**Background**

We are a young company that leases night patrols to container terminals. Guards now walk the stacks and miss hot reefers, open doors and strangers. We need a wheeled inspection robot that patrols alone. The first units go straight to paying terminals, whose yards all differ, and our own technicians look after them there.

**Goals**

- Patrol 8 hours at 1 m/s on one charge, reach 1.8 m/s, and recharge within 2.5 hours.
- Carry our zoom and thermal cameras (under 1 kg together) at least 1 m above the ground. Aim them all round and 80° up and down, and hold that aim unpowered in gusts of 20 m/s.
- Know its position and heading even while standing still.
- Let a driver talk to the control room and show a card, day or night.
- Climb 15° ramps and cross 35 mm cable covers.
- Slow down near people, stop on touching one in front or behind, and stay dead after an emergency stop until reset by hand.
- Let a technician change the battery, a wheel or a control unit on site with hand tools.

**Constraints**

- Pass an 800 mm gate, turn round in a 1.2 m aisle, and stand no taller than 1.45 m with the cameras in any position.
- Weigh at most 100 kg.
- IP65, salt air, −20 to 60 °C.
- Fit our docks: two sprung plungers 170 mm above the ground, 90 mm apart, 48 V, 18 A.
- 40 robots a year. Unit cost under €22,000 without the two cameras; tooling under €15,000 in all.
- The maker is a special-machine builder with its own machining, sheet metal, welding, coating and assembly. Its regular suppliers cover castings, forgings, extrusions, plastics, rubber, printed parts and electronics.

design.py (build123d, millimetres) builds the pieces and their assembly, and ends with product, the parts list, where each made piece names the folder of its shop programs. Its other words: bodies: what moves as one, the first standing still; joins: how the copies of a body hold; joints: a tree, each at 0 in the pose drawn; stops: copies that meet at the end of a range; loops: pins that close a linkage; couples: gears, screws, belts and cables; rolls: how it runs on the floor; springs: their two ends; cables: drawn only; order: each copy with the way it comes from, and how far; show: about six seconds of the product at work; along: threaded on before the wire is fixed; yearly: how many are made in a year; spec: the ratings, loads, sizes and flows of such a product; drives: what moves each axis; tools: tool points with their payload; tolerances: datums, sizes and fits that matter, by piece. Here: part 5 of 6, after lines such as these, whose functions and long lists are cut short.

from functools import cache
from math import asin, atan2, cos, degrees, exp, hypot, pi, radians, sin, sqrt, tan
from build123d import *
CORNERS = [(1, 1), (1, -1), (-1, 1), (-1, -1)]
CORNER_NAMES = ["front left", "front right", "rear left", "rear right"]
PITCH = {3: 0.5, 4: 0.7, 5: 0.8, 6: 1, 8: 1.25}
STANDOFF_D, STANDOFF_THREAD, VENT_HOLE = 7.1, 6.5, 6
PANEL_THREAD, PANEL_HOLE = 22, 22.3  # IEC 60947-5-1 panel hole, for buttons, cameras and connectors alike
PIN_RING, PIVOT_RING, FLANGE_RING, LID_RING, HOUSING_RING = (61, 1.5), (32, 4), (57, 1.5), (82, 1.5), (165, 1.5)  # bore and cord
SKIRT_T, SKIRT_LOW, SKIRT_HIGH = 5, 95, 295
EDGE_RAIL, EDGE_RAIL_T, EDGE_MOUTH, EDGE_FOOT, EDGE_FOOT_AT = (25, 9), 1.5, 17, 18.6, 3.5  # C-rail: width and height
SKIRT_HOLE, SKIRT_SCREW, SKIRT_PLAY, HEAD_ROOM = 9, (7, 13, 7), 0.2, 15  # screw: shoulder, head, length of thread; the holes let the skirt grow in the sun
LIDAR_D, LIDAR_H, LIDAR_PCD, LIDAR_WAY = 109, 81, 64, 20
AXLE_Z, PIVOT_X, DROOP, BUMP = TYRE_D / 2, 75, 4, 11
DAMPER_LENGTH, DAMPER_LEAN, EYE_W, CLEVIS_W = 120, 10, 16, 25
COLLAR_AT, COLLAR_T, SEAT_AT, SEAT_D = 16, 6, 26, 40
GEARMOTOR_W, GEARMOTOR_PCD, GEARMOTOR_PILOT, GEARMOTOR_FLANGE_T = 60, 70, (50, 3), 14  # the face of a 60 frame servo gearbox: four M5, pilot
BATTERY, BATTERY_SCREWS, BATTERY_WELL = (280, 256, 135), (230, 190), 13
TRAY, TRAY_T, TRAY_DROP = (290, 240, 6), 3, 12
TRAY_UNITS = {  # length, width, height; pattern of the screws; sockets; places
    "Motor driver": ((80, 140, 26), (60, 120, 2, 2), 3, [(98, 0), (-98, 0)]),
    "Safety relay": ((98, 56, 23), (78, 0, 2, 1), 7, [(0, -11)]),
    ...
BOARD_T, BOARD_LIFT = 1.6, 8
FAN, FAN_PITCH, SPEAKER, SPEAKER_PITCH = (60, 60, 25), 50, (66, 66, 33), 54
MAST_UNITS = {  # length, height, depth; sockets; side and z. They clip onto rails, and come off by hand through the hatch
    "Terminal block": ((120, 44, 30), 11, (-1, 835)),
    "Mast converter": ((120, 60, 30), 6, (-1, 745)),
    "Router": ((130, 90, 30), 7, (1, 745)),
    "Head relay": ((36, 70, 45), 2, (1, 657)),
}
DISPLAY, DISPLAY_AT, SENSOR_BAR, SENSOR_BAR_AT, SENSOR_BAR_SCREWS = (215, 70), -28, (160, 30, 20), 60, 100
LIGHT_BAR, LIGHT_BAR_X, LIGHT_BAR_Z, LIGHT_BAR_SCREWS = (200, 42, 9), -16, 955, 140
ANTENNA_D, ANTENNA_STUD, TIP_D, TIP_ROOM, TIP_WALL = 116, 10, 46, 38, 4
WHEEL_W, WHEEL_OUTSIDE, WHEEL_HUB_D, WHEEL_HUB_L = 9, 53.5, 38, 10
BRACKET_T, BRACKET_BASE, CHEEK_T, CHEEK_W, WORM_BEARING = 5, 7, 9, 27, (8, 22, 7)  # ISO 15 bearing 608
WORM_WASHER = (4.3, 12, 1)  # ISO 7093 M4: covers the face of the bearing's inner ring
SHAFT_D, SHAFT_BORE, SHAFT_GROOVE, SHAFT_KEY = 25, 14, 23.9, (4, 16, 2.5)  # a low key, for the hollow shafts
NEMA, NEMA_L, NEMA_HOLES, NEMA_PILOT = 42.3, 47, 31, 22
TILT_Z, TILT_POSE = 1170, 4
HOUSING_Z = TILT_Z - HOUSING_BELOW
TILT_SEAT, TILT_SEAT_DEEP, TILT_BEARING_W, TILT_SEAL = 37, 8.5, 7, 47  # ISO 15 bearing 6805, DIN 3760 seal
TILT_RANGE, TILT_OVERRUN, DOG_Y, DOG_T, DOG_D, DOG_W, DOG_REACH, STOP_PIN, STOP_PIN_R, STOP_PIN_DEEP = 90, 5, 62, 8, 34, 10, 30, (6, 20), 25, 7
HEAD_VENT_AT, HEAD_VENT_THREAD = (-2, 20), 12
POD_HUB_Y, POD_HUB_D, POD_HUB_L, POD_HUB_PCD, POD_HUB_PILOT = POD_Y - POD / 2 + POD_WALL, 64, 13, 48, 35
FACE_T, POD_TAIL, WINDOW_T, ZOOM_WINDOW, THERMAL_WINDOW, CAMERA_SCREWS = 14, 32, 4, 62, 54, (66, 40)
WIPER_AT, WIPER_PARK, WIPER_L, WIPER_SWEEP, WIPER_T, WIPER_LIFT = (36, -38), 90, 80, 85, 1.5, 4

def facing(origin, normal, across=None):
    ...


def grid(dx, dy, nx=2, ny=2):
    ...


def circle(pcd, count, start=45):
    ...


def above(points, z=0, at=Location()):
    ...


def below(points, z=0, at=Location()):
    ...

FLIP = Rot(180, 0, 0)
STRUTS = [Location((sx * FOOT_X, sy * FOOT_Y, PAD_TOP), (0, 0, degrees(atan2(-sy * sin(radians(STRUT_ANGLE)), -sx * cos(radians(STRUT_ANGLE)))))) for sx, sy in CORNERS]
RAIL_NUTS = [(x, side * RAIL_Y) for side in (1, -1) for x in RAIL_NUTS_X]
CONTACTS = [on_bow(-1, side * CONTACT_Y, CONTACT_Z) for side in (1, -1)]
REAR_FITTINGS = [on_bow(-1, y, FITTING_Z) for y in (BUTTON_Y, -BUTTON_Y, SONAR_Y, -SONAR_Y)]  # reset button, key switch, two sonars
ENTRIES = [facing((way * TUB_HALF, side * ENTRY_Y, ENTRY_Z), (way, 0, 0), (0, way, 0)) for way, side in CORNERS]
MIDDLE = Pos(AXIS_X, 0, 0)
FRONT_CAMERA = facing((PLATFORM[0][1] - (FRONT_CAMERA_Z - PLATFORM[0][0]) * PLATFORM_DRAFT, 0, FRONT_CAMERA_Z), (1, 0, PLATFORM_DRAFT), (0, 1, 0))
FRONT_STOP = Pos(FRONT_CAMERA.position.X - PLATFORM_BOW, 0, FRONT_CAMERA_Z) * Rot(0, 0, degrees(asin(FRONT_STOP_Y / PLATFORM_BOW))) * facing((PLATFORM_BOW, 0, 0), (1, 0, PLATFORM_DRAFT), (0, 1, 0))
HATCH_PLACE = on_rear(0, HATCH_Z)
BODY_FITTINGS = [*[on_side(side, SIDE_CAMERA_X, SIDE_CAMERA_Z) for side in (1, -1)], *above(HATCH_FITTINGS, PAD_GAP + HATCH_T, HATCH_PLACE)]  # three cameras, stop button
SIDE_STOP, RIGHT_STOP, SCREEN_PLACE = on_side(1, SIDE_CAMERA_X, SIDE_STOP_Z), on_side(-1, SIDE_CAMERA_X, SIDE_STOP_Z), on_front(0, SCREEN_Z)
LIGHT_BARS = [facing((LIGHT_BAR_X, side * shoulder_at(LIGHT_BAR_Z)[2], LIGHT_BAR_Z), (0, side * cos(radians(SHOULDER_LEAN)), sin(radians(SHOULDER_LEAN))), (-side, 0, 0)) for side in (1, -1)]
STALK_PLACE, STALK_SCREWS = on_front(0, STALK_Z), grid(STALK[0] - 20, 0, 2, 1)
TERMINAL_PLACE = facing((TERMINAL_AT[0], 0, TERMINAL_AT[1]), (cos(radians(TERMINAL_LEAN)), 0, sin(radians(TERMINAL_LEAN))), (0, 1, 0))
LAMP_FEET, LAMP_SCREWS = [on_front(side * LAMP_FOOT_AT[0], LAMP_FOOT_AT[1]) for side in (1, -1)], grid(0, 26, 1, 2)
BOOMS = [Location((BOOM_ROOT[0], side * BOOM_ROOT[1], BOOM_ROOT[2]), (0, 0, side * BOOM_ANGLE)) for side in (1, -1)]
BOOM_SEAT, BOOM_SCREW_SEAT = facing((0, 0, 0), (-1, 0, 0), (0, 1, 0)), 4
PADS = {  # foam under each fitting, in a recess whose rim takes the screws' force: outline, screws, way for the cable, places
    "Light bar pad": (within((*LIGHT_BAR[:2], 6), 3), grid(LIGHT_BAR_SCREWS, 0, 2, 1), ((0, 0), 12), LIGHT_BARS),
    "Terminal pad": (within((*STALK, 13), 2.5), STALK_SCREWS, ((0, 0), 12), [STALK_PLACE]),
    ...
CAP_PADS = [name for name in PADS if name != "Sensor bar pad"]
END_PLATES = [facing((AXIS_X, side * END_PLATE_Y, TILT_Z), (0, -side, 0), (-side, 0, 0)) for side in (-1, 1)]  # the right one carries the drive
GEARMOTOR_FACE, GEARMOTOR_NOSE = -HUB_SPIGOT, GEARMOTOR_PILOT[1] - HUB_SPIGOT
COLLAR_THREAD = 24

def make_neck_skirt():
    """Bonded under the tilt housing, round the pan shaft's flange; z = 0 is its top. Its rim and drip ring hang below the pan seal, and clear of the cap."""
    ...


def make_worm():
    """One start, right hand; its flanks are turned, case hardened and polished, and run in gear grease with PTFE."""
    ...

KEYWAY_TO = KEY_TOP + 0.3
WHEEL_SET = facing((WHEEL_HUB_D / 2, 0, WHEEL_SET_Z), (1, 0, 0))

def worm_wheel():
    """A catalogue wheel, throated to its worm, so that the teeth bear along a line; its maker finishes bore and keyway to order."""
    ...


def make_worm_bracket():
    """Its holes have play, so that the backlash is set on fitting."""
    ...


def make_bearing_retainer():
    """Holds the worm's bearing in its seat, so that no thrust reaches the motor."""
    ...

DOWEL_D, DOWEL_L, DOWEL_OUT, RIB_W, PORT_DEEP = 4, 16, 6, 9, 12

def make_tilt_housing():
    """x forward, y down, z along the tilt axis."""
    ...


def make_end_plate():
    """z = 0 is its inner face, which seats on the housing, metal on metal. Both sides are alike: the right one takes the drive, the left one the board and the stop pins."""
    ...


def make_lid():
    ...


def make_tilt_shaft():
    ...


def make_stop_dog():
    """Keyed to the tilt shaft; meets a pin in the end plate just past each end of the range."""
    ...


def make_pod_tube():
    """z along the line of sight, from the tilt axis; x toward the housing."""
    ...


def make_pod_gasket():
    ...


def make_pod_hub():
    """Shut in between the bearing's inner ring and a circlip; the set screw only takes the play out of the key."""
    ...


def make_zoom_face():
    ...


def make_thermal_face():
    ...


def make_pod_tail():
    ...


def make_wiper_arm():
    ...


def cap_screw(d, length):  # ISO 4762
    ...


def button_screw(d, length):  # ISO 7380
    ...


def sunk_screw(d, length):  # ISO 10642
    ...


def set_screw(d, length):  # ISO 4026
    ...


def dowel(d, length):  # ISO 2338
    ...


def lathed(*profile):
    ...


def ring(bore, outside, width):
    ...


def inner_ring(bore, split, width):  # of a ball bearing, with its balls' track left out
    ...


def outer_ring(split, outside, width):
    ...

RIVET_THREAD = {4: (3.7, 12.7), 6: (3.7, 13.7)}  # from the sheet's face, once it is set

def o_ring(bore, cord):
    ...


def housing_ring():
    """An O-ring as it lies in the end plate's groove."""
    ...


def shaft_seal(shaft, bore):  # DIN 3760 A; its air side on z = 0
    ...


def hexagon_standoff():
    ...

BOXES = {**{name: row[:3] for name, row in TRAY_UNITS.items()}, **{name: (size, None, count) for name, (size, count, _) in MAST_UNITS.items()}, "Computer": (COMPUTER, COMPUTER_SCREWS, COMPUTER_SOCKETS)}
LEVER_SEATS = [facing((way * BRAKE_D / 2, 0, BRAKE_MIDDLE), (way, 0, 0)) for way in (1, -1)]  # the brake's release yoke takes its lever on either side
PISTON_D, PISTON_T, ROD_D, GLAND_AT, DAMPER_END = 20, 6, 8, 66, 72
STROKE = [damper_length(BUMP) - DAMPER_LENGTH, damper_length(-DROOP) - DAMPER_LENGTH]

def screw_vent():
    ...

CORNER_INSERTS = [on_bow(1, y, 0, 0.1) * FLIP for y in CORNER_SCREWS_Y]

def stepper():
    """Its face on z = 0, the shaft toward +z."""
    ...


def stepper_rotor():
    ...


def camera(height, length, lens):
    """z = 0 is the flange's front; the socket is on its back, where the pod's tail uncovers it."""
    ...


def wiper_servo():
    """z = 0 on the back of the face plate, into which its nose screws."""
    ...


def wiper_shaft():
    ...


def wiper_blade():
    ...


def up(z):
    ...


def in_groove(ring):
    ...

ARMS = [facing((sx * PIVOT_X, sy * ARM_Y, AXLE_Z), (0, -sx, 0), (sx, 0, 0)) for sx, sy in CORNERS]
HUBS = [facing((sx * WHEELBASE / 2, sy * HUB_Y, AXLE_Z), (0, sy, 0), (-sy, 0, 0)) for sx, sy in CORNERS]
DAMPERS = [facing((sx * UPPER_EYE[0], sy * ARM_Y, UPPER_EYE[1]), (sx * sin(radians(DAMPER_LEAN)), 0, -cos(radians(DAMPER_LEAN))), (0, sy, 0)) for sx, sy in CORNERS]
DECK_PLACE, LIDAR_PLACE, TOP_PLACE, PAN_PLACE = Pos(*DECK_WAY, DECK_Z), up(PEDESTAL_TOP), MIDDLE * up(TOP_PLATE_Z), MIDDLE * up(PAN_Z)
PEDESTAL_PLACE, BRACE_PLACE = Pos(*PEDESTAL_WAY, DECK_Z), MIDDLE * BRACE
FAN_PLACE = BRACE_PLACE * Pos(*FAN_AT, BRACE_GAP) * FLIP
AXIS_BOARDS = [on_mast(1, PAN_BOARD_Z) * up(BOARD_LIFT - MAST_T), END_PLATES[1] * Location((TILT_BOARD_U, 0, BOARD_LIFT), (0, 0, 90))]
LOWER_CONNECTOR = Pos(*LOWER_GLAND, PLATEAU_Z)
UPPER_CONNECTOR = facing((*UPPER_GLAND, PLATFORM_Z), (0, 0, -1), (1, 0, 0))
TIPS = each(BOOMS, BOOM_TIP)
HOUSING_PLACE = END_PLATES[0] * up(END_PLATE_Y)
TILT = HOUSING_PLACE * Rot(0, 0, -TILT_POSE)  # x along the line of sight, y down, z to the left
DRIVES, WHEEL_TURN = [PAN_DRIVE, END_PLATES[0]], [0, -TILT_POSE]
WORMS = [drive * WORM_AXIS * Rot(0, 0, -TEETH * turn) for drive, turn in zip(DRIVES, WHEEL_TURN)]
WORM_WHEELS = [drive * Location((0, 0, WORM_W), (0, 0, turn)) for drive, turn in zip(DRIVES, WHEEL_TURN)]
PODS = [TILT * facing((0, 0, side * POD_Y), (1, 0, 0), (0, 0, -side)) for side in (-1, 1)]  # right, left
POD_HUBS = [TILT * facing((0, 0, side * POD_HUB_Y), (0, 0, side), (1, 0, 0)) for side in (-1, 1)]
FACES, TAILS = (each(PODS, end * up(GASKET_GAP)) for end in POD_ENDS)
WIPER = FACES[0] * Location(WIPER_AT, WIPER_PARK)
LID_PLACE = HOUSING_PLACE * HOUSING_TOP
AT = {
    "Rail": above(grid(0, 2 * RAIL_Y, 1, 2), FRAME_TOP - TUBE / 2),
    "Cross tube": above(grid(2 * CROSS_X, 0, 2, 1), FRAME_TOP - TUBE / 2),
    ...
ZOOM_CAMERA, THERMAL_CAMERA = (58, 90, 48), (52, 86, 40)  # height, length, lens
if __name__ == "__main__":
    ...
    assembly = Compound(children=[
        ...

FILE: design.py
        *[at * worm_wheel() for at in WORM_WHEELS],  # Worm wheel
        *[at * set_screw(4, 4) for at in AT["Wheel set screw"]],  # Wheel set screw
        *[at * make_worm_bracket() for at in DRIVES],  # Worm bracket
        *[at * cap_screw(4, 12) for at in AT["Bracket screw"]],  # Bracket screw
        *[at * make_worm() for at in WORMS],  # Worm
        *[at * outer_ring(12.5, *WORM_BEARING[1:]) for at in AT["Worm bearing"]],  # Worm bearing
        *[at * inner_ring(WORM_BEARING[0], 12.5, WORM_BEARING[2]) for at in AT["Worm bearing"]],  # Worm bearing inner ring
        *[at * make_bearing_retainer() for at in AT["Bearing retainer"]],  # Bearing retainer
        *[at * cap_screw(3, 12) for at in AT["Retainer screw"]],  # Retainer screw
        *[at * ring(*WORM_WASHER) for at in AT["Worm washer"]],  # Worm washer
        *[at * cap_screw(4, 8) for at in AT["Worm end screw"]],  # Worm end screw
        *[at * set_screw(3, 4) for at in AT["Worm set screw"]],  # Worm set screw
        *[at * stepper() for at in AT["Head motor"]],  # Head motor
        *[at * stepper_rotor() for at in AT["Head motor rotor"]],  # Head motor rotor
        *[at * cap_screw(3, 8) for at in AT["Head motor screw"]],  # Head motor screw
        HOUSING_PLACE * make_tilt_housing(),  # Tilt housing-1
        *[at * o_ring(*FLANGE_RING) for at in AT["Flange ring"]],  # Flange ring
        *[at * cap_screw(5, 10) for at in AT["Neck screw"]],  # Neck screw
        MIDDLE * up(HOUSING_Z) * make_neck_skirt(),  # Neck skirt-1
        *[at * dowel(DOWEL_D, DOWEL_L) for at in AT["Housing dowel"]],  # Housing dowel
        *[at * housing_ring() for at in AT["Housing ring"]],  # Housing ring
        *[at * screw_vent() for at in AT["Head vent"]],  # Head vent
        *[at * make_end_plate() for at in END_PLATES],  # End plate
        *[at * cap_screw(4, 16) for at in AT["End plate screw"]],  # End plate screw
        *[at * outer_ring(28.8, TILT_SEAT, TILT_BEARING_W) for at in AT["Tilt bearing"]],  # Tilt bearing
        *[at * inner_ring(SHAFT_D, 28.8, TILT_BEARING_W) for at in AT["Tilt bearing"]],  # Tilt bearing inner ring
        *[at * shaft_seal(POD_HUB_PILOT, TILT_SEAL) for at in AT["Tilt seal"]],  # Tilt seal
        *[at * hexagon_standoff() for at in AT["Hexagon standoff"]],  # Hexagon standoff
        LID_PLACE * in_groove(LID_RING) * o_ring(*LID_RING),  # Lid ring-1
        LID_PLACE * make_lid(),  # Lid-1
        *[at * button_screw(3, 6) for at in AT["Lid screw"]],  # Lid screw
        TILT * make_tilt_shaft(),  # Tilt shaft-1
        *[at * make_stop_dog() for at in AT["Stop dog"]],  # Stop dog
        *[at * set_screw(4, 10) for at in AT["Dog set screw"]],  # Dog set screw
        *[at * dowel(*STOP_PIN) for at in AT["Stop pin"]],  # Stop pin
        *[at * make_pod_tube() for at in PODS],  # Pod tube
        *[at * make_pod_hub() for at in POD_HUBS],  # Pod hub
        *[at * sunk_screw(4, 10) for at in AT["Pod hub screw"]],  # Pod hub screw
        *[at * set_screw(5, 10) for at in AT["Pod set screw"]],  # Pod set screw
        *[at * make_pod_gasket() for at in AT["Pod gasket"]],  # Pod gasket
        FACES[0] * make_zoom_face(),  # Zoom face-1
        FACES[1] * make_thermal_face(),  # Thermal face-1
        *[at * cap_screw(4, 20) for at in AT["Face screw"]],  # Face screw
        *[at * make_pod_tail() for at in TAILS],  # Pod tail
        *[at * cap_screw(4, 16) for at in AT["Tail screw"]],  # Tail screw
        AT["Window"][0] * lathed((0, 0), (ZOOM_WINDOW, 0), (ZOOM_WINDOW, WINDOW_T), (0, WINDOW_T)),  # Zoom window-1
        AT["Window"][1] * lathed((0, 0), (THERMAL_WINDOW, 0), (THERMAL_WINDOW, WINDOW_T), (0, WINDOW_T)),  # Thermal window-1
        FACES[0] * camera(*ZOOM_CAMERA),  # Zoom camera-1
        FACES[1] * camera(*THERMAL_CAMERA),  # Thermal camera-1
        *[at * cap_screw(3, 8) for at in AT["Camera screw"]],  # Camera screw
        WIPER * wiper_servo(),  # Wiper servo-1
        WIPER * wiper_shaft(),  # Wiper servo shaft-1
        *[at * make_wiper_arm() for at in AT["Wiper arm"]],  # Wiper arm
        *[at * wiper_blade() for at in AT["Wiper arm"]],  # Wiper blade
        *[at * button_screw(3, 6) for at in AT["Wiper screw"]],  # Wiper screw
    ])


# ------------------------------------------------------------------------------------------------ parts list
ALU, SHEET_ALU, STEEL, STAINLESS = "aluminium 6061-T6", "aluminium 5052-H32", "mild steel S235", "stainless steel 303"
WHITE, BLACK, FRAME_GREY = "white paint", "black paint", "dark grey paint"
MADE = {
    (STEEL, FRAME_GREY): ["Rail", "Cross tube", "Tub", "Bumper bar", "Damper stud", "Foot pad"],
    ("structural steel S355", FRAME_GREY): ["Side plate", "Gusset", "Skirt stay"],
    (STAINLESS, "stainless steel"): ["Pivot cap", "Pan shaft", "Tilt shaft"],
    ("stainless steel 304", "stainless steel"): ["Wiper arm", "Bearing retainer"],
    ("alloy steel 42CrMo4", "zinc steel"): ["Pivot pin", "Stub axle"],
    ("case-hardening steel 16MnCr5", "bright steel"): ["Worm"],
    ("spring steel", "red paint"): ["Road spring"],
    ("brass C360", "nickel"): ["Charging contact"],
    (ALU, "aluminium"): ["Swing arm", "Hub housing", "Hub spacer", "Rim", "Spring collar", "Cover post", "Platform post", "Head post", "Head plate", "Pan housing", "Pan spacer", "Worm bracket", "Pod hub"],
    (ALU, BLACK): ["Strut", "Cover button"],
    (ALU, WHITE): ["Lidar pedestal", "Lidar plate", "End plate", "Zoom face", "Thermal face"],
    ("aluminium 6063-T6", WHITE): ["Tilt housing", "Pod tube"],
    ("aluminium 6063-T6", BLACK): ["Edge rail"],
    (SHEET_ALU, "aluminium"): ["Deck", "Belly plate", "Tray", "Mast side", "Mast brace", "Top plate", "Stop dog"],
    (SHEET_ALU, WHITE): ["Platform plate", "Hatch", "Lid"],
    ("ASA", WHITE): ["Skirt", "Top cover", "Platform cover", "Body shell"],
    ("ASA", "#1448b8 paint"): ["Belt trim", "Side trim"],
    ("PA12", WHITE): ["Cap", "Neck skirt", "Boom", "Terminal housing", "Left lamp housing", "Right lamp housing", "Foot cap", "Pod tail"],
    ("PA12", "#3f7f96 paint"): ["Strut cover"],
    ("PA12", BLACK): ["Screen bezel", "Fin guard"],
    ("foam", "grey foam"): ["Belly seal", "Deck seal", "Hatch seal", "Bezel seal", "Display tape", "Cap seal", "Neck seal", *PADS],
    ("rubber EPDM", "black rubber"): ["Pod gasket", "Sill"],
    ("FR4", "green"): ["Base board", "Axis board"],
}
SCREWS = {  # stainless, locked by a nylon patch on the thread: a liquid lock would crack the ASA
    "ISO4762 M3x8": ["Encoder screw", "Head motor screw", "Camera screw"], "ISO4762 M3x12": ["Retainer screw"], "ISO4762 M4x8": ["Worm end screw"],
    "ISO4762 M4x12": ["Bracket screw"], "ISO4762 M4x16": ["End plate screw", "Tail screw", "Computer screw"], "ISO4762 M4x20": ["Face screw"], "ISO4762 M5x10": ["Neck screw"], "ISO4762 M5x25": ["Lidar screw", "Gearbox screw"], "ISO4762 M6x10": ["Pin screw", "Contact screw"],
    "ISO4762 M6x16": ["Button screw", "Pan housing screw"], "ISO4762 M6x20": ["Top plate screw"], "ISO4762 M8x16": ["Strut head screw"], "ISO4762 M8x20": ["Pivot screw"],
    "ISO4762 M8x25": ["Foot screw", "Hub screw"], "ISO4017 M8x16": ["Wheel screw"],  # a ring spanner reaches these from below, behind the skirt
    "ISO7380 M3x6": ["Board screw", "Wiper screw", "Lid screw"], "ISO7380 M3x8": ["Slip ring screw"], "ISO7380 M4x8": ["Tray screw", "Light bar screw", "Brace screw", "Rail screw", "Guard screw"],
    "ISO7380 M4x10": ["Tray unit screw", "Sensor bar screw"], "ISO7380 M4x12": ["Speaker screw", "Hatch screw", "Corner screw"], "ISO7380 M4x30": ["Fan screw"],
    "ISO7380 M5x8": ["Body screw"], "ISO7380 M5x12": ["Pedestal screw", "Cap screw"], "ISO7380 M6x12": ["Battery screw", "Cover post screw", "Mast screw"], "ISO7380 M6x16": ["Platform post screw", "Deck screw", "Belly screw"],
    "ISO7380 M6x20": ["Head plate screw"],
    "ISO10642 M4x10": ["Pod hub screw"], "ISO10642 M4x12": ["Strut cover screw"], "ISO10642 M4x16": ["Lidar plate screw"],
    "ISO4026 M3x4": ["Worm set screw"], "ISO4026 M3x8": ["Collar set screw"], "ISO4026 M4x4": ["Wheel set screw"], "ISO4026 M4x10": ["Dog set screw"], "ISO4026 M5x10": ["Pod set screw"],
}
SEALING = ["Pin screw", "Battery screw", "Pedestal screw", "Strut head screw", "Platform post screw", "Mast screw", "Speaker screw", "Computer screw", "Cap screw", "Lid screw", "End plate screw"]  # their holes lead into a sealed room
STANDARD = {
    "TAPPING 4.2x13": ["Bezel screw", "Boom screw"], "TAPPING 4.2x19": ["Housing screw"], "ISO2338 4x16": ["Housing dowel"], "ISO2338 6x20": ["Stop pin"],
    "ISO7040 M6": ["Damper nut"], "CLINCH M4": ["Brace nut", "Fan nut", "Skirt nut", "Rail nut"], "CLINCH M6": ["Mast nut"], "STANDOFF M3x8": ["Board standoff"],
    "BEARING 6204": ["Hub bearing", "Hub bearing inner ring"], "BEARING 6005": ["Pan bearing", "Pan bearing inner ring"], "BEARING 6805": ["Tilt bearing", "Tilt bearing inner ring"],
    "BEARING 608": ["Worm bearing", "Worm bearing inner ring"],
    **{"ORING {}x{}".format(*size): [name] for name, size in (("Pin ring", PIN_RING), ("Pivot ring", PIVOT_RING), ("Flange ring", FLANGE_RING), ("Lid ring", LID_RING))},
}


def spot(place, z=0.0):
    return [round(v, 4) for v in (place * up(z)).position]


def normal(place, way=1):
    return [round(way * v, 6) for v in Plane(place).z_dir]


def threads(places, d, start, end, male=False, pitch=None):
    """Threads down the -Z of each place."""
    return [{"male": male, "d": d, "pitch": pitch or PITCH[d], "from": spot(at, -start), "to": spot(at, -end)} for at in places]


def bought(name, material, finish, grams, screwed=(), **more):
    return {"bought": name, "material": material, "finish": finish, "grams": grams, **({"threads": screwed} if screwed else {}), **more}


def shouldered(grip, grams):
    return bought(f"low-head shoulder screw M4 x 7, shoulder 7 x {grip + SKIRT_PLAY:g}, head 13 x 1.3, A4, with nylon patch", "stainless steel", "stainless steel", grams, threads([Pos()], 4, 0, SKIRT_SCREW[2], True))


def boxed(name, rating, finish, grams):
    return bought(rating, "aluminium", finish, grams, BOXES[name][1] and threads(below(grid(*BOXES[name][1])), 4, 0, 8))


PANEL = threads([Pos()], PANEL_THREAD, 0.5, 12, True, 1.5)
GEARMOTOR = ("brushless servo motor 48 V 400 W, frame 60, 1.27 N m at 3000 rpm, 3500 rpm at most, with planetary gearbox 20:1, 24 N m at its keyed hollow output, "
             "spring brake 1.5 N m at the motor, 24 V 12 W, with hand release and its positive-opening contact, 1024-line encoder, 205 long, IP65")
DAMPER = "oil damper 120 eye to eye, 21 stroke, threaded body M24x1.5, clevis, with bump and rebound stops"
# At 500 rpm on a 24 V chopper the stepper keeps 0.33 N m, and the greased worm passes 39% of it: 6.4 N m at the axis.
STEPPER = "hybrid stepper motor NEMA 17, 47 long, 1.5 A, 2.8 ohm, 0.55 N m, D shaft 5"
ENCODER = "absolute magnetic ring encoder, 25 bore, 17 bit, 5 V, SSI"
SLIP_RING = "capsule slip ring 22 mm, 24 ways: 8 x 2 A and two Ethernet channels, with rubber drive sleeve"
SERVO = "wiper servo 14 mm, 24 V 2 W, 0.3 N m, with potentiometer, sealed M8 nose, D shaft 5 with a collar of 6.4"
UNITS = {
    "Rivet nut": bought("closed-end rivet nut M6, sealing flat head, sheet 0.5-3, steel", "zinc steel", "zinc steel", 6.5, threads([Pos()], 6, *RIVET_THREAD[6])),
    "Hatch nut": bought("closed-end rivet nut M4, sealing flat head, sheet 0.5-3, aluminium", "aluminium", "aluminium", 0.9, threads([Pos()], 4, *RIVET_THREAD[4])),
    "Tray standoff": bought("self-clinching standoff M4 x 12, blind, steel", "zinc steel", "zinc steel", 3.1, threads([up(TRAY_DROP)], 4, 0, STANDOFF_THREAD)),
    "Lug bush": bought("sintered bronze bush 8 x 12 x 10", "sintered bronze", "bronze", 4.3),
    "Pivot bush": bought("flanged sintered bush 20 x 26 x 15, flange 32 x 3", "sintered bronze", "bronze", 27),
    "Bore circlip": bought("bore circlip DIN 472 47 x 1.75, groove 49.5 x 1.85", "spring steel", "blackened steel", 6.5, flexible=True),
    "Axle circlip": bought("shaft circlip DIN 471 20 x 1.2, groove 19 x 1.3", "spring steel", "blackened steel", 1.3, flexible=True),
    "Shaft circlip": bought("shaft circlip DIN 471 25 x 1.2, groove 23.9 x 1.3", "spring steel", "blackened steel", 1.8, flexible=True),
    "Hub seal": bought("rotary shaft seal 30 x 47 x 7, type A, nbr", "rubber", "black rubber", 16),
    "Tilt seal": bought("rotary shaft seal DIN 3760 A 35 x 47 x 7, nbr", "rubber", "black rubber", 11),
    "Axle key": bought("parallel key DIN6885 A 5 x 5 x 25, steel C45", "steel C45", "bright steel", 4.7),
    "Shaft key": bought("parallel key DIN6885 A 4 x 4 x 16, steel C45", "steel C45", "bright steel", 1.9),
    "Wheel motor": bought(GEARMOTOR, "steel", "black paint", 3600, threads(above(circle(GEARMOTOR_PCD, 4), GEARMOTOR_FACE), 5, 0, GEARMOTOR_FLANGE_T) + threads(LEVER_SEATS, 6, 0, 10)),
    "Brake lever": bought("latching hand lever for the brake's release yoke, M6, 70 long", "stainless steel", "red plastic", 22, threads([Pos()], 6, 0, 8, True)),
    "Skirt side screw": shouldered(SKIRT_T, 3.6),
    "Skirt end screw": shouldered(SKIRT_T + EDGE_RAIL_T, 4.1),
    "Belt tape": bought("double-sided acrylic foam tape 23 x 1.6, 630 long", "foam", "grey foam", 14),
    "Side tape": bought("self-adhesive hook-and-loop tape, polyamide, low profile, 23 x 1.6 closed, 668 long, punched at the screws", "fabric", "black fabric", 14),
    "Tube plug": bought("ribbed plug for square tube 30 x 30 x 2, black", "LDPE", "black plastic", 5),
    "Boom plug": bought("ribbed sealing plug for a 38 hole, UV stabilised", "TPE", "white plastic", 5),
    "Housing ring": bought("O-ring {} x {}, EPDM".format(*HOUSING_RING), "rubber", "black rubber", 1.1),
    "Platform seal": bought("self-adhesive hollow P-profile 14 x 8, EPDM, 1.9 m, ends bonded", "rubber", "black rubber", 90),
    "Body seal": bought("self-adhesive hollow D-profile 16 x 10, EPDM, 1.6 m, ends bonded", "rubber", "black rubber", 95),
    "Head vent": bought("screw-in membrane vent M12 x 1.5 with O-ring, IP67", "PA6", "grey plastic", 2, threads([Pos()], HEAD_VENT_THREAD, 0, 6, True, 1.5)),
    "Worm wheel": bought("throated worm wheel, module 1, 50 teeth, right hand, for a single-start worm of 16, finished to order: bore 25 H7, special keyway 4 JS9 wide and 1.8 deep, M4 over the keyway", "phosphor bronze", "bronze", 170, threads([WHEEL_SET], 4, 0, WHEEL_HUB_D / 2 - KEYWAY_TO)),
    "DIN rail": bought("mounting rail EN 60715 TH 35-7.5, 130 long, aluminium", "aluminium", "aluminium", 17),
    "Heat sink": bought("extruded heat sink 230 x 152 x 40, anodised, 0.7 K/W, on thermal paste", "aluminium", "black paint", 1160),
    "Contact lug": bought("ring terminal M6 for 6 mm2, tinned copper, with heat-shrink sleeve", "copper", "nickel", 3),
    "Wheel motor output": bought(GEARMOTOR, "steel", "bright steel", 100),
    "Tyre": bought("solid tyre 230 x 45 for a rim of 170, 100 kg", "rubber", "black rubber", 900),
    "Damper": bought(DAMPER, "steel", "black paint", 150, threads([FLIP], COLLAR_THREAD, 13, 60, True, 1.5)),
    "Damper rod": bought(DAMPER, "steel", "chrome", 110),
    "Upper damper bolt": bought("shoulder screw 10 x 20, M8, ISO 7379, A4, with nylon patch", "stainless steel", "stainless steel", 25, threads([Pos()], 8, 2.8, 13, True)),
    "Lower damper bolt": bought("shoulder screw 8 x 25, M6, ISO 7379, A4", "stainless steel", "stainless steel", 16, threads([Pos()], 6, 2.6, 11, True)),
    "Battery": bought("lithium iron phosphate battery 48 V 36 Ah, 1728 Wh, with 50 A protection board, thermistor, heating film for cold charging, shunt and charge gauge on CAN, and blind-mate power and signal contacts",
                      "steel", "#20324a paint", 16200, threads(below(grid(*BATTERY_SCREWS)), 6, 0, 11)),
    "Battery socket": boxed("Battery socket", "floating blind-mate battery connector, 2 power poles 60 V 80 A and 4 signal poles", "black plastic", 120),
    "Motor driver": boxed("Motor driver", "dual brushless motor driver 48 V, 2 x 20 A, CAN, with encoder inputs, two-channel safe torque off, and brake outputs on a supply of their own, which hold at half voltage", "black paint", 450),
    "Safety relay": boxed("Safety relay", "configurable two-channel safety relay 24 V 2 W, 15 ms, for stop buttons, brake release contacts, safety edges and a scanner's fields, with speed and direction monitor, "
                                          "two output pairs with automatic reset, one of them delayed, and one with manual reset", "yellow plastic", 180),
    "Base converter": boxed("Base converter", "DC-DC converter 48 V to 24 V, 100 W", "aluminium", 220),
    "Contactor": boxed("Contactor", "drive contactor 48 V 60 A, with mirror contact and precharge, coil 24 V 3 W", "black plastic", 190),
    "Fuse block": boxed("Fuse block", "fuse block 58 V with main relay, an ideal diode in the charge path, and electronic fuses that the key resets: 50 A drives, 25 A charge, 10 A trunk, 3 A control", "black plastic", 160),
    "Computer": boxed("Computer", "fanless industrial computer 12 V 45 W, cooled through its base, wide temperature range, with inertial unit and two-antenna GNSS receiver", "dark grey paint", 1700),
    "Terminal block": boxed("Terminal block", "fused terminal block 60 V 10 A, with four switched 24 V outputs on CAN, rail clip", "grey plastic", 120),
    "Head relay": boxed("Head relay", "relay with forcibly guided contacts, 2 NO 6 A and 1 NC, coil 24 V 1 W, rail clip", "yellow plastic", 90),
    "Router": boxed("Router", "5G and Wi-Fi router with four-port Ethernet switch, 12 V 8 W, wide temperature range, rail clip", "black paint", 380),
    "Mast converter": boxed("Mast converter", "DC-DC converter 48 V to 12 V 8.5 A and 24 V 4 A, 200 W, rail clip", "aluminium", 380),
    "Cable entry": bought("membrane grommet 50 mm, seven ways, IP65", "rubber", "grey rubber", 16),
    "Deck grommet": bought("membrane grommet 24 mm, four ways, IP65", "rubber", "grey rubber", 5),
    "Screen grommet": bought("slit membrane grommet 20 mm, for one cable with its plug, IP65", "rubber", "grey rubber", 3),
    "Edge guard": bought("edge protection strip for sheet of 5, 260 long", "rubber", "black rubber", 6),
    "Vent": bought("membrane vent 19 mm on a self-adhesive polyester carrier, IP67", "PET", "white plastic", 0.1),  # the membrane itself is PTFE
    "Contact washer": bought("conical spring washer DIN 6796 M6, 6.4 x 14 x 1.5, as pressed flat", "stainless steel", "stainless steel", 1.4),

    "Cover washer": bought("large washer ISO 7093 M6, 6.4 x 18 x 1.6", "stainless steel", "stainless steel", 2.8),
    "Worm washer": bought("large washer ISO 7093 M4, 4.3 x 12 x 1, 300 HV", "zinc steel", "zinc steel", 0.8),
    "Lidar": bought("3D lidar, 16 lines, 360 deg, with outputs for a warning field and a protective field, 24 V 12 W, IP67", "aluminium", "black paint", 870, threads(below(circle(LIDAR_PCD, 4)), 5, 0, 10)),
    "Stop button": bought("sealed emergency stop button 22 mm, twist release, 2 NC, IP65", "PA6", "red plastic", 56, PANEL),
    "Reset button": bought("sealed flush push button 22 mm, 1 NO, 24 V, IP65", "PA6", "blue plastic", 30, PANEL),
    "Key switch": bought("sealed key switch 22 mm, 2 positions, 24 V, IP65", "PA6", "black plastic", 55, PANEL),
    "Ultrasonic sensor": bought("ultrasonic range sensor 22 mm, 24 V 0.5 W, IP67", "PA6", "black plastic", 25, PANEL),
    "Night camera": bought("night camera 22 mm, 5 V 1.5 W, USB, IP67", "aluminium", "black paint", 35, PANEL),
    "Front camera": bought("night camera with infrared lamp, 22 mm, 5 V 2.5 W, USB, IP67", "aluminium", "black paint", 40, PANEL),
    "Trunk connector": bought("bulkhead connector with plug, straight, 22 mm, 60 V 15 A, Ethernet and 12 signal poles, IP67", "PA6", "black plastic", 60, PANEL),
    "Trunk elbow": bought("bulkhead connector with plug, angled, 22 mm, 60 V 15 A, Ethernet and 12 signal poles, IP67", "PA6", "black plastic", 80, PANEL),
    "Antenna": bought("GNSS, 5G and Wi-Fi antenna 116 mm, hollow M22 stud, two fixed leads with SMA plugs, IP67", "ASA", "white plastic", 190, threads([Pos()], PANEL_THREAD, 0.5, ANTENNA_STUD, True, 1.5)),
    "Panel nut": bought("thin panel nut M22x1.5, hexagon 27, 3 thick, brass", "brass", "nickel", 6, threads([FLIP], PANEL_THREAD, 0, 3, pitch=1.5)),
    "Safety edge": bought("pressure-sensitive safety edge 30 x 36 for a C-rail 25 x 9, 530 long, EPDM, 5 to switch and 16 of overtravel, least radius 500, with a lead at each end, 8k2", "rubber", "black rubber", 210),
    "Corner bumper": bought("made-to-measure corner safety bumper, 30 high, 36 deep in front (5 to switch, 16 of overtravel) and 16 at the side (4 and 7), skinned foam on a formed back with M4 inserts, 8k2",
                            "rubber", "black rubber", 45, threads(CORNER_INSERTS, 4, 0.1, 9)),
    "Fan": bought("axial fan 60 mm, 25 deep, with closed corner posts and socket, 12 V 2 W, 38 m3/h", "PBT", "black plastic", 60),  # stirs the air of the sealed body
    "Speaker": bought("sealed active loudspeaker 66 mm, built-in class D amplifier with line input, 12 V 10 W, with its gasket and M4 inserts", "ABS", "black plastic", 140, threads(below(grid(SPEAKER_PITCH, SPEAKER_PITCH)), 4, 0, 8)),
    "Display": bought("sunlight-readable bar display 8.8 inch, 12 V 6 W", "glass", "#c9d6c8 plastic", 260),
    "Sensor bar": bought("depth camera bar with microphones, 5 V 3 W, USB, IP65", "aluminium", "dark grey paint", 130, threads(below(grid(SENSOR_BAR_SCREWS, 0, 2, 1)), 4, 0, 8)),
    "Light bar": bought("LED warning light 200 x 42, 24 V 4 W, IP67", "PC", "#401010 plastic", 90, threads(below(grid(LIGHT_BAR_SCREWS, 0, 2, 1)), 4, 0, 7)),
    "Lamp": bought("LED flood lamp 66 x 70, 24 V 3 W, IP67", "glass", "#6f747a plastic", 90),
    "Intercom panel": bought("video intercom panel 66 x 62, 5 V 2 W, USB, IP65", "glass", "#6f7f86 plastic", 60),
    "Card reader": bought("card reader panel 66 x 62, 5 V 0.5 W, USB, IP65", "glass", "#6f7f86 plastic", 45),
    "Slip ring": bought(SLIP_RING, "PC", "black plastic", 22),
    "Slip ring rotor": bought(SLIP_RING, "rubber", "black rubber", 8),  # only its drive sleeve is rubber
    "Encoder": bought(ENCODER, "PBT", "black plastic", 18),
    "Encoder rotor": bought(ENCODER, "stainless steel", "stainless steel", 16),
    "Head motor": bought(STEPPER, "steel", "black paint", 350, threads(above(grid(NEMA_HOLES, NEMA_HOLES)), 3, 0, 4.5)),
    "Head motor rotor": bought(STEPPER, "steel", "bright steel", 8),
    "Hexagon standoff": bought("male-female hexagon standoff M3 x 8 + 6, 5.5 across flats, brass", "brass", "brass", 1.7, threads([Pos()], 3, 0.75, 6, True) + threads([up(BOARD_LIFT)], 3, 0, 6)),
    "Zoom window": bought("toughened glass window 62 x 4, anti-reflection coated", "glass", "#0c0e14 plastic", 30),
    "Thermal window": bought("germanium window 54 x 4, hard carbon coated", "glass", "#0c0e14 plastic", 49),
    "Zoom camera": bought("network zoom camera block, 30x, 24 V 6 W", "aluminium", "black paint", 380),
    "Thermal camera": bought("network thermal camera block, 640 x 512, 24 V 3 W", "aluminium", "black paint", 300),
    "Wiper servo": bought(SERVO, "stainless steel", "stainless steel", 24, threads([FLIP], 8, 0, FACE_T, True)),
    "Wiper servo shaft": bought(SERVO, "stainless steel", "stainless steel", 4, threads([up(FACE_T + WIPER_LIFT + WIPER_T - 0.1)], 3, 0, 7)),
    "Wiper blade": bought("wiper rubber 4 x 4.4, 64 long", "rubber", "black rubber", 0.7),
}
PIECES = {
    **{name: {"folder": name.lower().replace(" ", "_"), "material": material, "finish": finish} for (material, finish), names in MADE.items() for name in names},
    **{name: {"bought": f"{size} A4{' sealing head' * (name in SEALING)} nylon patch"} for size, names in SCREWS.items() for name in names},
    **{name: {"bought": size} for size, names in STANDARD.items() for name in names},
    **UNITS,
}


# ------------------------------------------------------------------------------------------------ what moves, and what holds
def nth(number, *names):
    return [f"{name}-{number}" for name in names]


def lot(name, count, which=1):
    """The copies of a piece that come count at a time: the first lot, the second, ..."""
    return [f"{name}-{(which - 1) * count + k + 1}" for k in range(count)]


def every(*names):
    return [copy for name in names for copy in lot(name, len(AT[name]))]


def joined(kind, copies, *others):
    return [[copy, other, kind] for copy in copies for other in others]


def paired(kind, copies, others):
    return [[copy, other, kind] for copy, other in zip(copies, others)]


def hinge(name, on, moves, place, axis, **more):
    return {"name": name, "type": "hinge", "on": on, "moves": moves, "at": spot(place), "axis": axis, **more}


BODIES, JOINTS, JOINS, LOOPS, STOPS, SPRINGS, MOTORS = {"frame": []}, [], [], [], [], [], []
for n, (corner, (sx, sy)) in enumerate(zip(CORNER_NAMES, CORNERS), 1):
    arm, wheel, damper, rod = (f"{corner} {part}" for part in ("arm", "wheel", "damper", "damper rod"))
    strut, rail, cross = DAMPERS[n - 1], f"Rail-{1 + (sy > 0)}", f"Cross tube-{1 + (sx > 0)}"
    BODIES[arm] = [*nth(n, "Swing arm", "Lug bush", "Hub housing", "Bore circlip", "Hub seal", "Wheel motor", "Brake lever"), *lot("Pivot bush", 2, n), *lot("Pivot ring", 2, n), *lot("Hub screw", 4, n), *lot("Gearbox screw", 4, n), *lot("Hub bearing", 2, n)]
    BODIES[wheel] = [*nth(n, "Stub axle", "Hub spacer", "Axle circlip", "Axle key", "Wheel motor output", "Rim", "Tyre"), *lot("Hub bearing inner ring", 2, n), *lot("Wheel screw", 6, n)]
    BODIES[damper], BODIES[rod] = nth(n, "Damper", "Spring collar", "Collar set screw"), nth(n, "Damper rod", "Lower damper bolt", "Damper nut")
    JOINTS += [
        hinge(f"{corner} suspension", "frame", arm, ARMS[n - 1], [0, -sx, 0], range=[-DROOP, BUMP]),
        hinge(wheel, arm, wheel, HUBS[n - 1], [0, 1, 0]),
        hinge(damper, "frame", damper, strut, [0, -sx, 0], range=[-3, 3]),
        {"name": f"{corner} damper stroke", "type": "slide", "on": damper, "moves": rod, "at": spot(strut, GLAND_AT), "axis": normal(strut), "range": STROKE},
    ]
    LOOPS.append({"between": [rod, arm], "at": spot(strut, DAMPER_LENGTH), "axis": [0, 1, 0]})
    STOPS += [{"joint": f"{corner} suspension", "at": end, "between": nth(n, "Damper rod", "Damper")} for end in (-DROOP, BUMP)]
    SPRINGS.append({"copy": f"Road spring-{n}", "from": [damper, spot(strut, COLLAR_AT + COLLAR_T)], "to": [rod, spot(strut, DAMPER_LENGTH - SEAT_AT)]})
    MOTORS.append({"joint": wheel, "by": nth(n, "Wheel motor", "Wheel motor output"), "rated": 24, "peak": 48, "speed": 1000, "brake": True})
    JOINS += [
        *joined("weld", [f"Gusset-{n}"], rail, cross, f"Bumper bar-{1 + (sx < 0)}"), [rail, cross, "weld"], [f"Foot pad-{n}", cross, "weld"], [f"Damper stud-{n}", f"Side plate-{1 + (sy > 0)}", "weld"],
        *joined("press", [*lot("Pivot bush", 2, n), f"Lug bush-{n}"], f"Swing arm-{n}"), *joined("press", [*lot("Hub bearing", 2, n), f"Hub seal-{n}"], f"Hub housing-{n}"),
        *joined("press", lot("Hub bearing inner ring", 2, n), f"Stub axle-{n}"), [*nth(n, "Tyre", "Rim"), "glue"],  # the tyre is stretched on, and bonded
        [f"Cable entry-{n}", "Tub-1", "snap"], [f"Tube plug-{n}", cross, "press"],
    ]
for n, axis in enumerate(("pan", "tilt"), 1):
    BODIES[f"{axis} worm"] = nth(n, "Worm", "Worm bearing inner ring", "Worm washer", "Worm end screw", "Worm set screw", "Head motor rotor")
    JOINS += [[*nth(n, "Worm bearing", "Worm bracket"), "press"], [f"Encoder rotor-{n}", f"{axis.title()} shaft-1", "glue"], *joined("press", nth(n, "Tilt bearing", "Tilt seal"), f"End plate-{n}"),
              [f"Tilt bearing inner ring-{n}", "Tilt shaft-1", "press"],  # a push fit on js6, against a circlip, so that the end plate comes off by hand
              [f"Pan bearing-{n}", "Pan housing-1", "press"], [f"Pan bearing inner ring-{n}", "Pan shaft-1", "press"],
              [f"Side plate-{n}", f"Rail-{n}", "weld"], *joined("weld", nth(n, "Side plate", "Rail"), "Tub-1"), *joined("glue", nth(n, "Belt tape", "Side tape", "Sill"), "Skirt-1"),
              *paired("glue", nth(n, "Belt trim", "Side trim"), nth(n, "Belt tape", "Side tape")), [*nth(n, "Safety edge", "Edge rail"), "snap"], [f"Screen grommet-{n}", "Body shell-1", "snap"],
              *joined("crimp", lot("Rivet nut", 4, n), f"Rail-{3 - n}"), [*nth(n, "Skirt stay", "Side plate"), "weld"], [*nth(n, "Boom plug", "Boom"), "press"], [f"Stop pin-{n}", "End plate-2", "press"]]
JOINS += [
    *joined("crimp", every("Rivet nut")[len(RAIL_NUTS):], "Tub-1"), *joined("crimp", every("Hatch nut"), "Body shell-1"),
    *paired("clamp", every(*MAST_UNITS), every("DIN rail")),
    # Standoffs and nuts in sheet are clinched: the sheet flows into an undercut, which isn't drawn
    *joined("press", lot("Board standoff", 4), "Tray-1"), *joined("press", lot("Tray standoff", 4) + every("Skirt nut"), "Deck-1"), *joined("press", lot("Tray standoff", 4, 2), "Platform plate-1"), *joined("press", every("Fan nut"), "Mast brace-1"),
    *joined("press", lot("Board standoff", 4, 2) + lot("Brace nut", 3) + lot("Rail nut", 4, 2), "Mast side-1"), *joined("press", lot("Brace nut", 3, 2) + lot("Rail nut", 4), "Mast side-2"),
    *paired("press", every("Mast nut"), ["Mast side-2", "Mast side-1"] * 2), *joined("press", every("Housing dowel"), "Tilt housing-1"),
    ["Hub seal-5", "Pan housing-1", "press"], ["Slip ring rotor-1", "Pan shaft-1", "press"], *joined("snap", every("Deck grommet"), "Deck-1"), *joined("snap", every("Edge guard"), "Top plate-1"),
    *paired("glue", every("Vent"), nth(1, "Tub", "Platform plate")),
    *paired("glue", nth(1, "Belly seal", "Deck seal", "Platform seal", "Body seal", "Hatch seal", "Cap seal", "Neck seal"), nth(1, "Belly plate", "Tub", "Platform plate", "Platform cover", "Hatch", "Body shell", "Pan housing")),
    *joined("glue", every(*CAP_PADS), "Cap-1"), *joined("glue", nth(1, "Bezel seal", "Sensor bar pad", "Display tape"), "Screen bezel-1"),
    *paired("glue", nth(1, "Neck skirt", "Display", "Intercom panel", "Card reader", "Zoom window", "Thermal window", "Wiper blade"),
            nth(1, "Tilt housing", "Display tape", "Terminal housing", "Terminal housing", "Zoom face", "Thermal face", "Wiper arm")),
    *paired("glue", every("Lamp"), nth(1, "Left lamp housing", "Right lamp housing")),
]
BODIES["head"] = [
    *nth(1, "Pan shaft", "Pan spacer", "Shaft circlip", "Shaft key", "Encoder rotor", "Worm wheel", "Wheel set screw", "Slip ring rotor", "Tilt housing", "Neck skirt", "Flange ring", "Lid", "Lid ring", "Head vent"),
    *nth(2, "Encoder", "Worm bracket", "Worm bearing", "Bearing retainer", "Head motor", "Axis board"), *lot("Pan bearing inner ring", 2), *lot("End plate", 2), *lot("Board screw", 4, 3),
    *lot("Encoder screw", 2, 2), *lot("Bracket screw", 3, 2), *lot("Retainer screw", 2, 2), *lot("Head motor screw", 4, 2),
    *every("Neck screw", "Housing dowel", "Housing ring", "Stop pin", "End plate screw", "Tilt bearing", "Tilt seal", "Hexagon standoff", "Lid screw"),
]
BODIES["pods"] = [
    *nth(1, "Tilt shaft", "Stop dog", "Dog set screw", "Zoom face", "Thermal face", "Zoom window", "Thermal window", "Zoom camera", "Thermal camera", "Wiper servo"), *nth(2, "Encoder rotor", "Worm wheel", "Wheel set screw"),
    *every("Shaft circlip")[1:], *every("Shaft key")[1:], *every("Flange ring")[1:], *[copy for name in ("Tilt bearing inner ring", "Pod tube", "Pod hub", "Pod tail") for copy in lot(name, 2)],
    *every("Pod hub screw", "Pod set screw", "Pod gasket", "Face screw", "Tail screw", "Camera screw"),
]
BODIES["wiper"] = nth(1, "Wiper servo shaft", "Wiper arm", "Wiper blade", "Wiper screw")
JOINTS += [
    hinge("pan", "frame", "head", PAN_PLACE, [0, 0, 1]),
    hinge("pan worm", "frame", "pan worm", WORMS[0], normal(WORMS[0])),
    hinge("tilt", "head", "pods", TILT, [0, -1, 0], range=[-TILT_RANGE - TILT_POSE, TILT_RANGE - TILT_POSE]),
    hinge("tilt worm", "head", "tilt worm", WORMS[1], normal(WORMS[1])),
    hinge("wiper", "pods", "wiper", WIPER * up(FACE_T), normal(WIPER), range=[0, WIPER_SWEEP]),
]
MOTORS += [
    {"joint": "pan", "by": nth(1, "Head motor", "Head motor rotor"), "rated": 3, "peak": 4.5, "speed": 60},
    {"joint": "tilt", "by": nth(2, "Head motor", "Head motor rotor"), "rated": 3, "peak": 4.5, "speed": 40},
    {"joint": "wiper", "by": nth(1, "Wiper servo", "Wiper servo shaft"), "rated": 0.15, "peak": 0.3, "speed": 150},
]


# ------------------------------------------------------------------------------------------------ order of assembly
UP, DOWN = [0, 0, 1], [0, 0, -1]


def put(copies, way=UP, travel=60):
    return [{"put": [copies] if isinstance(copies, str) else copies, "from": way, "travel": travel}]


def fit(name, count=None, which=1, way=1, travel=30):
    """Copies that go in along the Z of their own places, like screws; one step for each direction."""
    steps = {}
    for copy in lot(name, count or len(AT[name]), which):
        steps.setdefault(tuple(normal(AT[name][int(copy.rsplit("-")[-1]) - 1], way)), []).append(copy)
    return [step for direction, copies in steps.items() for step in put(copies, list(direction), travel)]


def group(name, way, travel, *steps):
    """Built on the bench, and fitted as one."""
    return [{"group": name, "steps": [step for some in steps for step in some]}, *put(f"@{name}", way, travel)]


def bearing(name, number, way, travel):
    return put(nth(number, name, f"{name} inner ring"), way, travel)


def panel(copy, place, number):
    return put(copy, normal(place)) + fit("Panel nut", 1, number, travel=50)


def on_both_ends(name):
    return put(f"{name}-1", [1, 0, 0], 100) + put(f"{name}-2", [-1, 0, 0], 100)


def frame_steps():
    steps = put(lot("Rail", 2)) + put("Cross tube-1", [-1, 0, 0]) + put("Cross tube-2", [1, 0, 0]) + put("Tub-1", DOWN, 250) + fit("Side plate", way=-1) + put(lot("Gusset", 4) + lot("Skirt stay", 2), DOWN)
    steps += put("Bumper bar-1", [1, 0, 0]) + put("Bumper bar-2", [-1, 0, 0])
    for n, (_, sy) in enumerate(CORNERS, 1):
        steps += put(f"Foot pad-{n}") + put(f"Damper stud-{n}", [0, sy, 0]) + put(f"Cable entry-{n}", normal(ENTRIES[n - 1]))
    return steps + fit("Tube plug") + fit("Rivet nut") + fit("Vent", 1)


def corner_steps(n):
    out, inward, strut = normal(HUBS[n - 1]), normal(HUBS[n - 1], -1), normal(DAMPERS[n - 1], -1)
    hub = group(f"hub {n}", out, 260, put(f"Hub housing-{n}"), bearing("Hub bearing", 2 * n - 1, out, 70), fit("Hub spacer", 1, n, travel=60), bearing("Hub bearing", 2 * n, out, 50),
                fit("Bore circlip", 1, n), fit("Hub seal", 1, n, -1), put(f"Stub axle-{n}", out, 110), fit("Axle circlip", 1, n, -1, 60), fit("Axle key", 1, n),
                put(nth(n, "Wheel motor", "Wheel motor output"), inward), fit("Gearbox screw", 4, n, travel=60))
    damper = group(f"damper {n}", strut, 40, put(nth(n, "Damper", "Damper rod")), put(f"Road spring-{n}", strut, 120), put(f"Spring collar-{n}", strut, 50), fit("Collar set screw", 1, n))
    return [
        *group(f"pin {n}", out, 60, put(f"Pivot pin-{n}"), fit("Pin ring", 1, n)), *fit("Pin screw", 4, n),
        *group(f"arm {n}", out, 260, put(f"Swing arm-{n}"), fit("Pivot bush", 2, n), fit("Pivot ring", 2, n), fit("Lug bush", 1, n), hub, fit("Hub screw", 4, n, travel=70),
               damper, put(f"Lower damper bolt-{n}", out), fit("Damper nut", 1, n)),
        *fit("Brake lever", 1, n), *fit("Pivot cap", 1, n), *fit("Pivot screw", 1, n), *fit("Upper damper bolt", 1, n, travel=40),
        *group(f"wheel {n}", out, 80, put(f"Rim-{n}"), put(f"Tyre-{n}", out)), *fit("Wheel screw", 6, n),
    ]


def worm_drive_steps(n):
    """Encoder, wheel and the worm on its bracket, onto a shaft that stands in its plate."""
    out, along, aside = normal(DRIVES[n - 1]), normal(WORMS[n - 1]), [1, 0, 0]
    return [
        *put(nth(n, "Encoder", "Encoder rotor"), out, 200), *fit("Encoder screw", 2, n), *fit("Shaft key", 1, n), *put(f"Worm wheel-{n}", out, 200), *fit("Wheel set screw", 1, n),
        *group(f"worm drive {n}", aside, 30, put(f"Worm bracket-{n}"), bearing("Worm bearing", n, along, 70), put(f"Bearing retainer-{n}", out), fit("Retainer screw", 2, n),
               put(f"Worm-{n}", along, 70), fit("Worm washer", 1, n), fit("Worm end screw", 1, n), put(nth(n, "Head motor", "Head motor rotor"), along), fit("Head motor screw", 4, n, travel=12), fit("Worm set screw", 1, n)),
        *fit("Bracket screw", 3, n),
    ]


def pod_steps(n, face):
    out, ahead = normal(POD_HUBS[n - 1]), normal(FACES[n - 1])
    hub = [{"group": f"pod hub {n}", "steps": put(f"Pod hub-{n}") + fit("Flange ring", 1, n + 1)}, {"put": [f"@pod hub {n}"], "path": [[16 * v for v in out], [150 * v for v in ahead]]}]
    clip = [{"put": [f"Shaft circlip-{n + 3}"], "path": [[8 * v for v in out], [150 * v for v in ahead]]}]
    tube = group(f"pod {n}", out, 50, put(f"Pod tube-{n}"), hub, fit("Pod hub screw", 4, n))
    return [*fit("Shaft key", 1, n + 2), *tube, *clip, *fit("Pod set screw", 1, n, travel=100), *fit("Pod gasket", 2, n), *group(f"face {n}", ahead, 130, *face, put(f"{('Zoom', 'Thermal')[n - 1]} camera-1", normal(FACES[n - 1], -1)), fit("Camera screw", 4, n)),
            *fit("Face screw", 4, n)]


def base_steps():
    """The frame stands on trestles: tray and battery go in from below."""
    return [
        *put("Deck seal-1"),
        *group("deck", UP, 60, put("Deck-1"), fit("Tray standoff", 4, way=-1), fit("Skirt nut"), fit("Deck grommet"), fit("Cover post"), fit("Cover post screw"), put("Lidar pedestal-1"), fit("Pedestal screw")),
        *fit("Deck screw"),
        *group("tray", DOWN, 250, put("Tray-1"), fit("Board standoff", 4, way=-1), put(every(*TRAY_UNITS), DOWN), fit("Tray unit screw"), put("Base board-1", DOWN), fit("Board screw", 4)),
        *fit("Tray screw", travel=220),
        *group("belly", DOWN, 160, put("Belly plate-1"), put(nth(1, "Belly seal", "Battery")), fit("Battery screw")), *fit("Belly screw"),
        *group("skirt", UP, 400, put("Skirt-1"), *[panel(f"Charging contact-{n}", at, 14 + n) for n, at in enumerate(CONTACTS, 1)], fit("Contact lug"), fit("Contact washer"), fit("Contact screw"),
               *[panel(copy, at, n) for n, (copy, at) in enumerate(zip(["Reset button-1", "Key switch-1", *lot("Ultrasonic sensor", 2)], REAR_FITTINGS), 1)],
               *[put(f"Corner bumper-{n}", [0.8 * sx, 0.6 * sy, 0]) for n, (sx, sy) in enumerate(CORNERS, 1)], fit("Corner screw")),
        *fit("Skirt side screw"), *on_both_ends("Edge rail"), *fit("Skirt end screw"), *on_both_ends("Safety edge"), *fit("Sill", way=-1),
        *group("top cover", UP, 200, put("Top cover-1"), panel("Trunk connector-1", LOWER_CONNECTOR, 5)), *fit("Cover button"), *fit("Button screw"),
        *on_both_ends("Belt tape"), *on_both_ends("Belt trim"), *fit("Side tape"), *fit("Side trim"),
        *group("lidar", UP, 30, put("Lidar plate-1"), put("Lidar-1"), fit("Lidar screw")), *fit("Lidar plate screw"),
    ]


def upper_steps():
    left = group("left mast side", UP, 30, put("Mast side-1"), put(every("Mast nut")[1::2], UP, 10), fit("Brace nut", 3), fit("Board standoff", 4, 2, -1), put("Axis board-1", normal(AXIS_BOARDS[0])), fit("Board screw", 4, 2),
                 fit("Rail nut", 4, 2), fit("DIN rail", 2, 2), fit("Rail screw", 4, 2))
    right = group("right mast side", UP, 30, put("Mast side-2"), put(every("Mast nut")[::2], UP, 10), fit("Brace nut", 3, 2), fit("Rail nut", 4), fit("DIN rail", 2), fit("Rail screw", 4))
    brace = group("brace", normal(BRACE_PLACE), 60, put("Mast brace-1"), fit("Fan nut"), put("Fan-1", normal(FAN_PLACE)), fit("Fan screw", travel=40))
    screen = group("screen", normal(SCREEN_PLACE), 30, put("Screen bezel-1"), fit("Sensor bar pad"), fit("Sensor bar"), fit("Sensor bar screw"),
                   fit("Display tape", way=-1), fit("Display", way=-1), put("Bezel seal-1", normal(SCREEN_PLACE, -1)))
    fittings = [panel(copy, at, n) for n, (copy, at) in enumerate(zip([*lot("Night camera", 3), "Stop button-2"], BODY_FITTINGS), 8)]
    return [
        *put(lot("Strut", 4)), *fit("Foot screw"), *put(lot("Foot cap", 4), UP, 25),
        *[step for n, at in enumerate(STRUTS, 1) for step in put(f"Strut cover-{n}", normal(at * facing((0, 0, 0), (-1, 0, 0))))], *fit("Strut cover screw"),
        *group("platform", UP, 60, put("Platform plate-1"), fit("Tray standoff", 4, 2, -1), put(["Platform seal-1", "Vent-2"]), panel("Trunk elbow-1", UPPER_CONNECTOR, 6), fit("Platform post"), fit("Platform post screw", 4), put("Speaker-1"), fit("Speaker screw"),
               put("Computer-1"), put("Heat sink-1", DOWN), fit("Computer screw", travel=50), left, right, fit("Mast screw"), put("Fin guard-1", DOWN), fit("Guard screw"), put("Top plate-1"), fit("Edge guard"), fit("Head post"), [{"put": lot("Top plate screw", 2, n), "path": [[0, 0, -30], [x, 0, 0]]} for n, x in ((1, -150), (2, 150))],
               put(every(*MAST_UNITS), [-1, 0, 0], 280), brace, fit("Brace screw"), put(nth(1, "Slip ring", "Slip ring rotor")), fit("Slip ring screw")),
        *fit("Strut head screw"),
        *group("platform cover", UP, 450, put("Platform cover-1"), panel("Front camera-1", FRONT_CAMERA, 7), panel("Stop button-4", FRONT_STOP, 18), put("Body seal-1")), *fit("Cover washer"), *fit("Platform post screw", 4, 2),
        *group("body", UP, 330, put("Body shell-1"), fit("Hatch nut"), fit("Screen grommet"), *fittings[:2], panel("Stop button-1", SIDE_STOP, 14), panel("Stop button-3", RIGHT_STOP, 17), screen, fit("Bezel screw")),
        *fit("Body screw"), *put("Cap seal-1"),
        *group("hatch", normal(HATCH_PLACE), 60, put("Hatch-1"), put("Hatch seal-1", normal(HATCH_PLACE, -1)), *fittings[2:]), *fit("Hatch screw"),
    ]


def neck_steps():
    terminal = group("terminal", normal(STALK_PLACE), 30, put("Terminal housing-1"), put(nth(1, "Intercom panel", "Card reader"), normal(TERMINAL_PLACE)))
    lamps = [group(f"lamp {n}", normal(LAMP_FEET[n - 1]), 30, put(f"{side} lamp housing-1"), fit("Lamp", 1, n)) for n, side in enumerate(("Left", "Right"), 1)]
    booms = [group(f"boom {n}", normal(at * BOOM_SEAT, -1), 30, put(f"Boom-{n}"), panel(f"Antenna-{n}", TIPS[n - 1], 11 + n), fit("Boom plug", 1, n)) for n, at in enumerate(BOOMS, 1)]
    return [
        *group("pan unit", UP, 80, put("Pan housing-1"), put("Neck seal-1"), bearing("Pan bearing", 1, UP, 100), fit("Pan spacer", travel=90), bearing("Pan bearing", 2, UP, 40), fit("Bore circlip", 1, 5), fit("Hub seal", 1, 5, -1),
               put("Pan shaft-1", UP, 150), fit("Shaft circlip", 1, 1, -1, 60), put("Head plate-1", DOWN), fit("Pan housing screw"), worm_drive_steps(1)),
        *fit("Head plate screw"),
        *group("cap", UP, 180, put("Cap-1"), *[fit(name) for name in CAP_PADS], *[put(f"Light bar-{n}", normal(at)) for n, at in enumerate(LIGHT_BARS, 1)], fit("Light bar screw"), terminal, *lamps, fit("Housing screw"), *booms, fit("Boom screw", travel=50)),
        *fit("Cap screw"),
    ]


def head_steps():
    """The camera leads are drawn through the tilt shaft on the bench; they are plugged to the slip ring's under the lid, and to the cameras before the tails go on."""
    left, right, ahead = [0, 1, 0], [0, -1, 0], normal(FACES[0])
    drive_side = group("drive side", right, 200, put("End plate-1"), bearing("Tilt bearing", 1, left, 30), fit("Tilt seal", 1, 1, -1), put("Tilt shaft-1", left, 60), fit("Shaft circlip", 1, 2, travel=200),
                       worm_drive_steps(2), fit("Shaft key", 1, 5), fit("Stop dog", travel=70), fit("Dog set screw"), fit("Shaft circlip", 1, 3, travel=60), fit("Housing ring", 1))
    board_side = group("board side", left, 80, put("End plate-2"), bearing("Tilt bearing", 2, right, 30), fit("Tilt seal", 1, 2, -1), fit("Stop pin"), fit("Hexagon standoff"), put("Axis board-2", right), fit("Board screw", 4, 3),
                       fit("Housing ring", 1, 2))
    zoom = [put("Zoom face-1"), put("Zoom window-1", ahead), put(nth(1, "Wiper servo", "Wiper servo shaft"), normal(FACES[0], -1)),
            group("wiper", ahead, 20, put("Wiper arm-1"), put("Wiper blade-1", normal(FACES[0], -1))), fit("Wiper screw")]
    return [
        *group("head", UP, 40, put("Tilt housing-1"), fit("Head vent"), fit("Flange ring", 1), put("Neck skirt-1", DOWN), fit("Housing dowel"), drive_side, board_side, fit("End plate screw"),
               pod_steps(1, zoom), pod_steps(2, [put("Thermal face-1"), put("Thermal window-1", ahead)])),
        *fit("Neck screw", travel=170), *[step for n, at in enumerate(TAILS, 1) for step in put(f"Pod tail-{n}", normal(at))], *fit("Tail screw", travel=50), *put("Lid ring-1"), *put("Lid-1"), *fit("Lid screw"),
    ]


ORDER = [*frame_steps(), *[step for n in range(1, 5) for step in corner_steps(n)], *base_steps(), *upper_steps(), *neck_steps(), *head_steps()]

BEND = 3.4  # radius, in diameters


def cable(d, *route, finish="black rubber"):
    """From socket to socket, round the corners named between them; a body's name begins the stretch that moves with it."""
    radius, body, stations = BEND * d, "frame", []
    for item in route:
        if isinstance(item, str):
            body = item
        else:
            stations.append((body, item if isinstance(item, Location) else Pos(*item)))
    (first, start), *between, (last, end) = stations
    lead = up(1.2 * radius)
    corners = [(first, start), (first, start * lead), *between, (last, end * lead), (last, end)]
    through = [(first, start.position, Plane(start).z_dir)]
    for (_, before), (body, corner), (_, after) in zip(corners, corners[1:], corners[2:]):
        inward, outward = (corner.position - before.position).normalized(), (after.position - corner.position).normalized()
        half = radians(inward.get_angle(outward)) / 2
        if half > 0.01:
            through.append((body, corner.position - inward * radius * tan(half), inward))
            through.append((body, corner.position + (outward - inward).normalized() * radius * (1 / cos(half) - 1), (inward + outward).normalized()))
            through.append((body, corner.position + outward * radius * tan(half), outward))
    through.append((last, end.position, -Plane(end).z_dir))
    return {"d": d, "finish": finish, "through": [[body, [round(v, 2) for v in at], [round(v, 4) for v in way]] for body, at, way in through]}
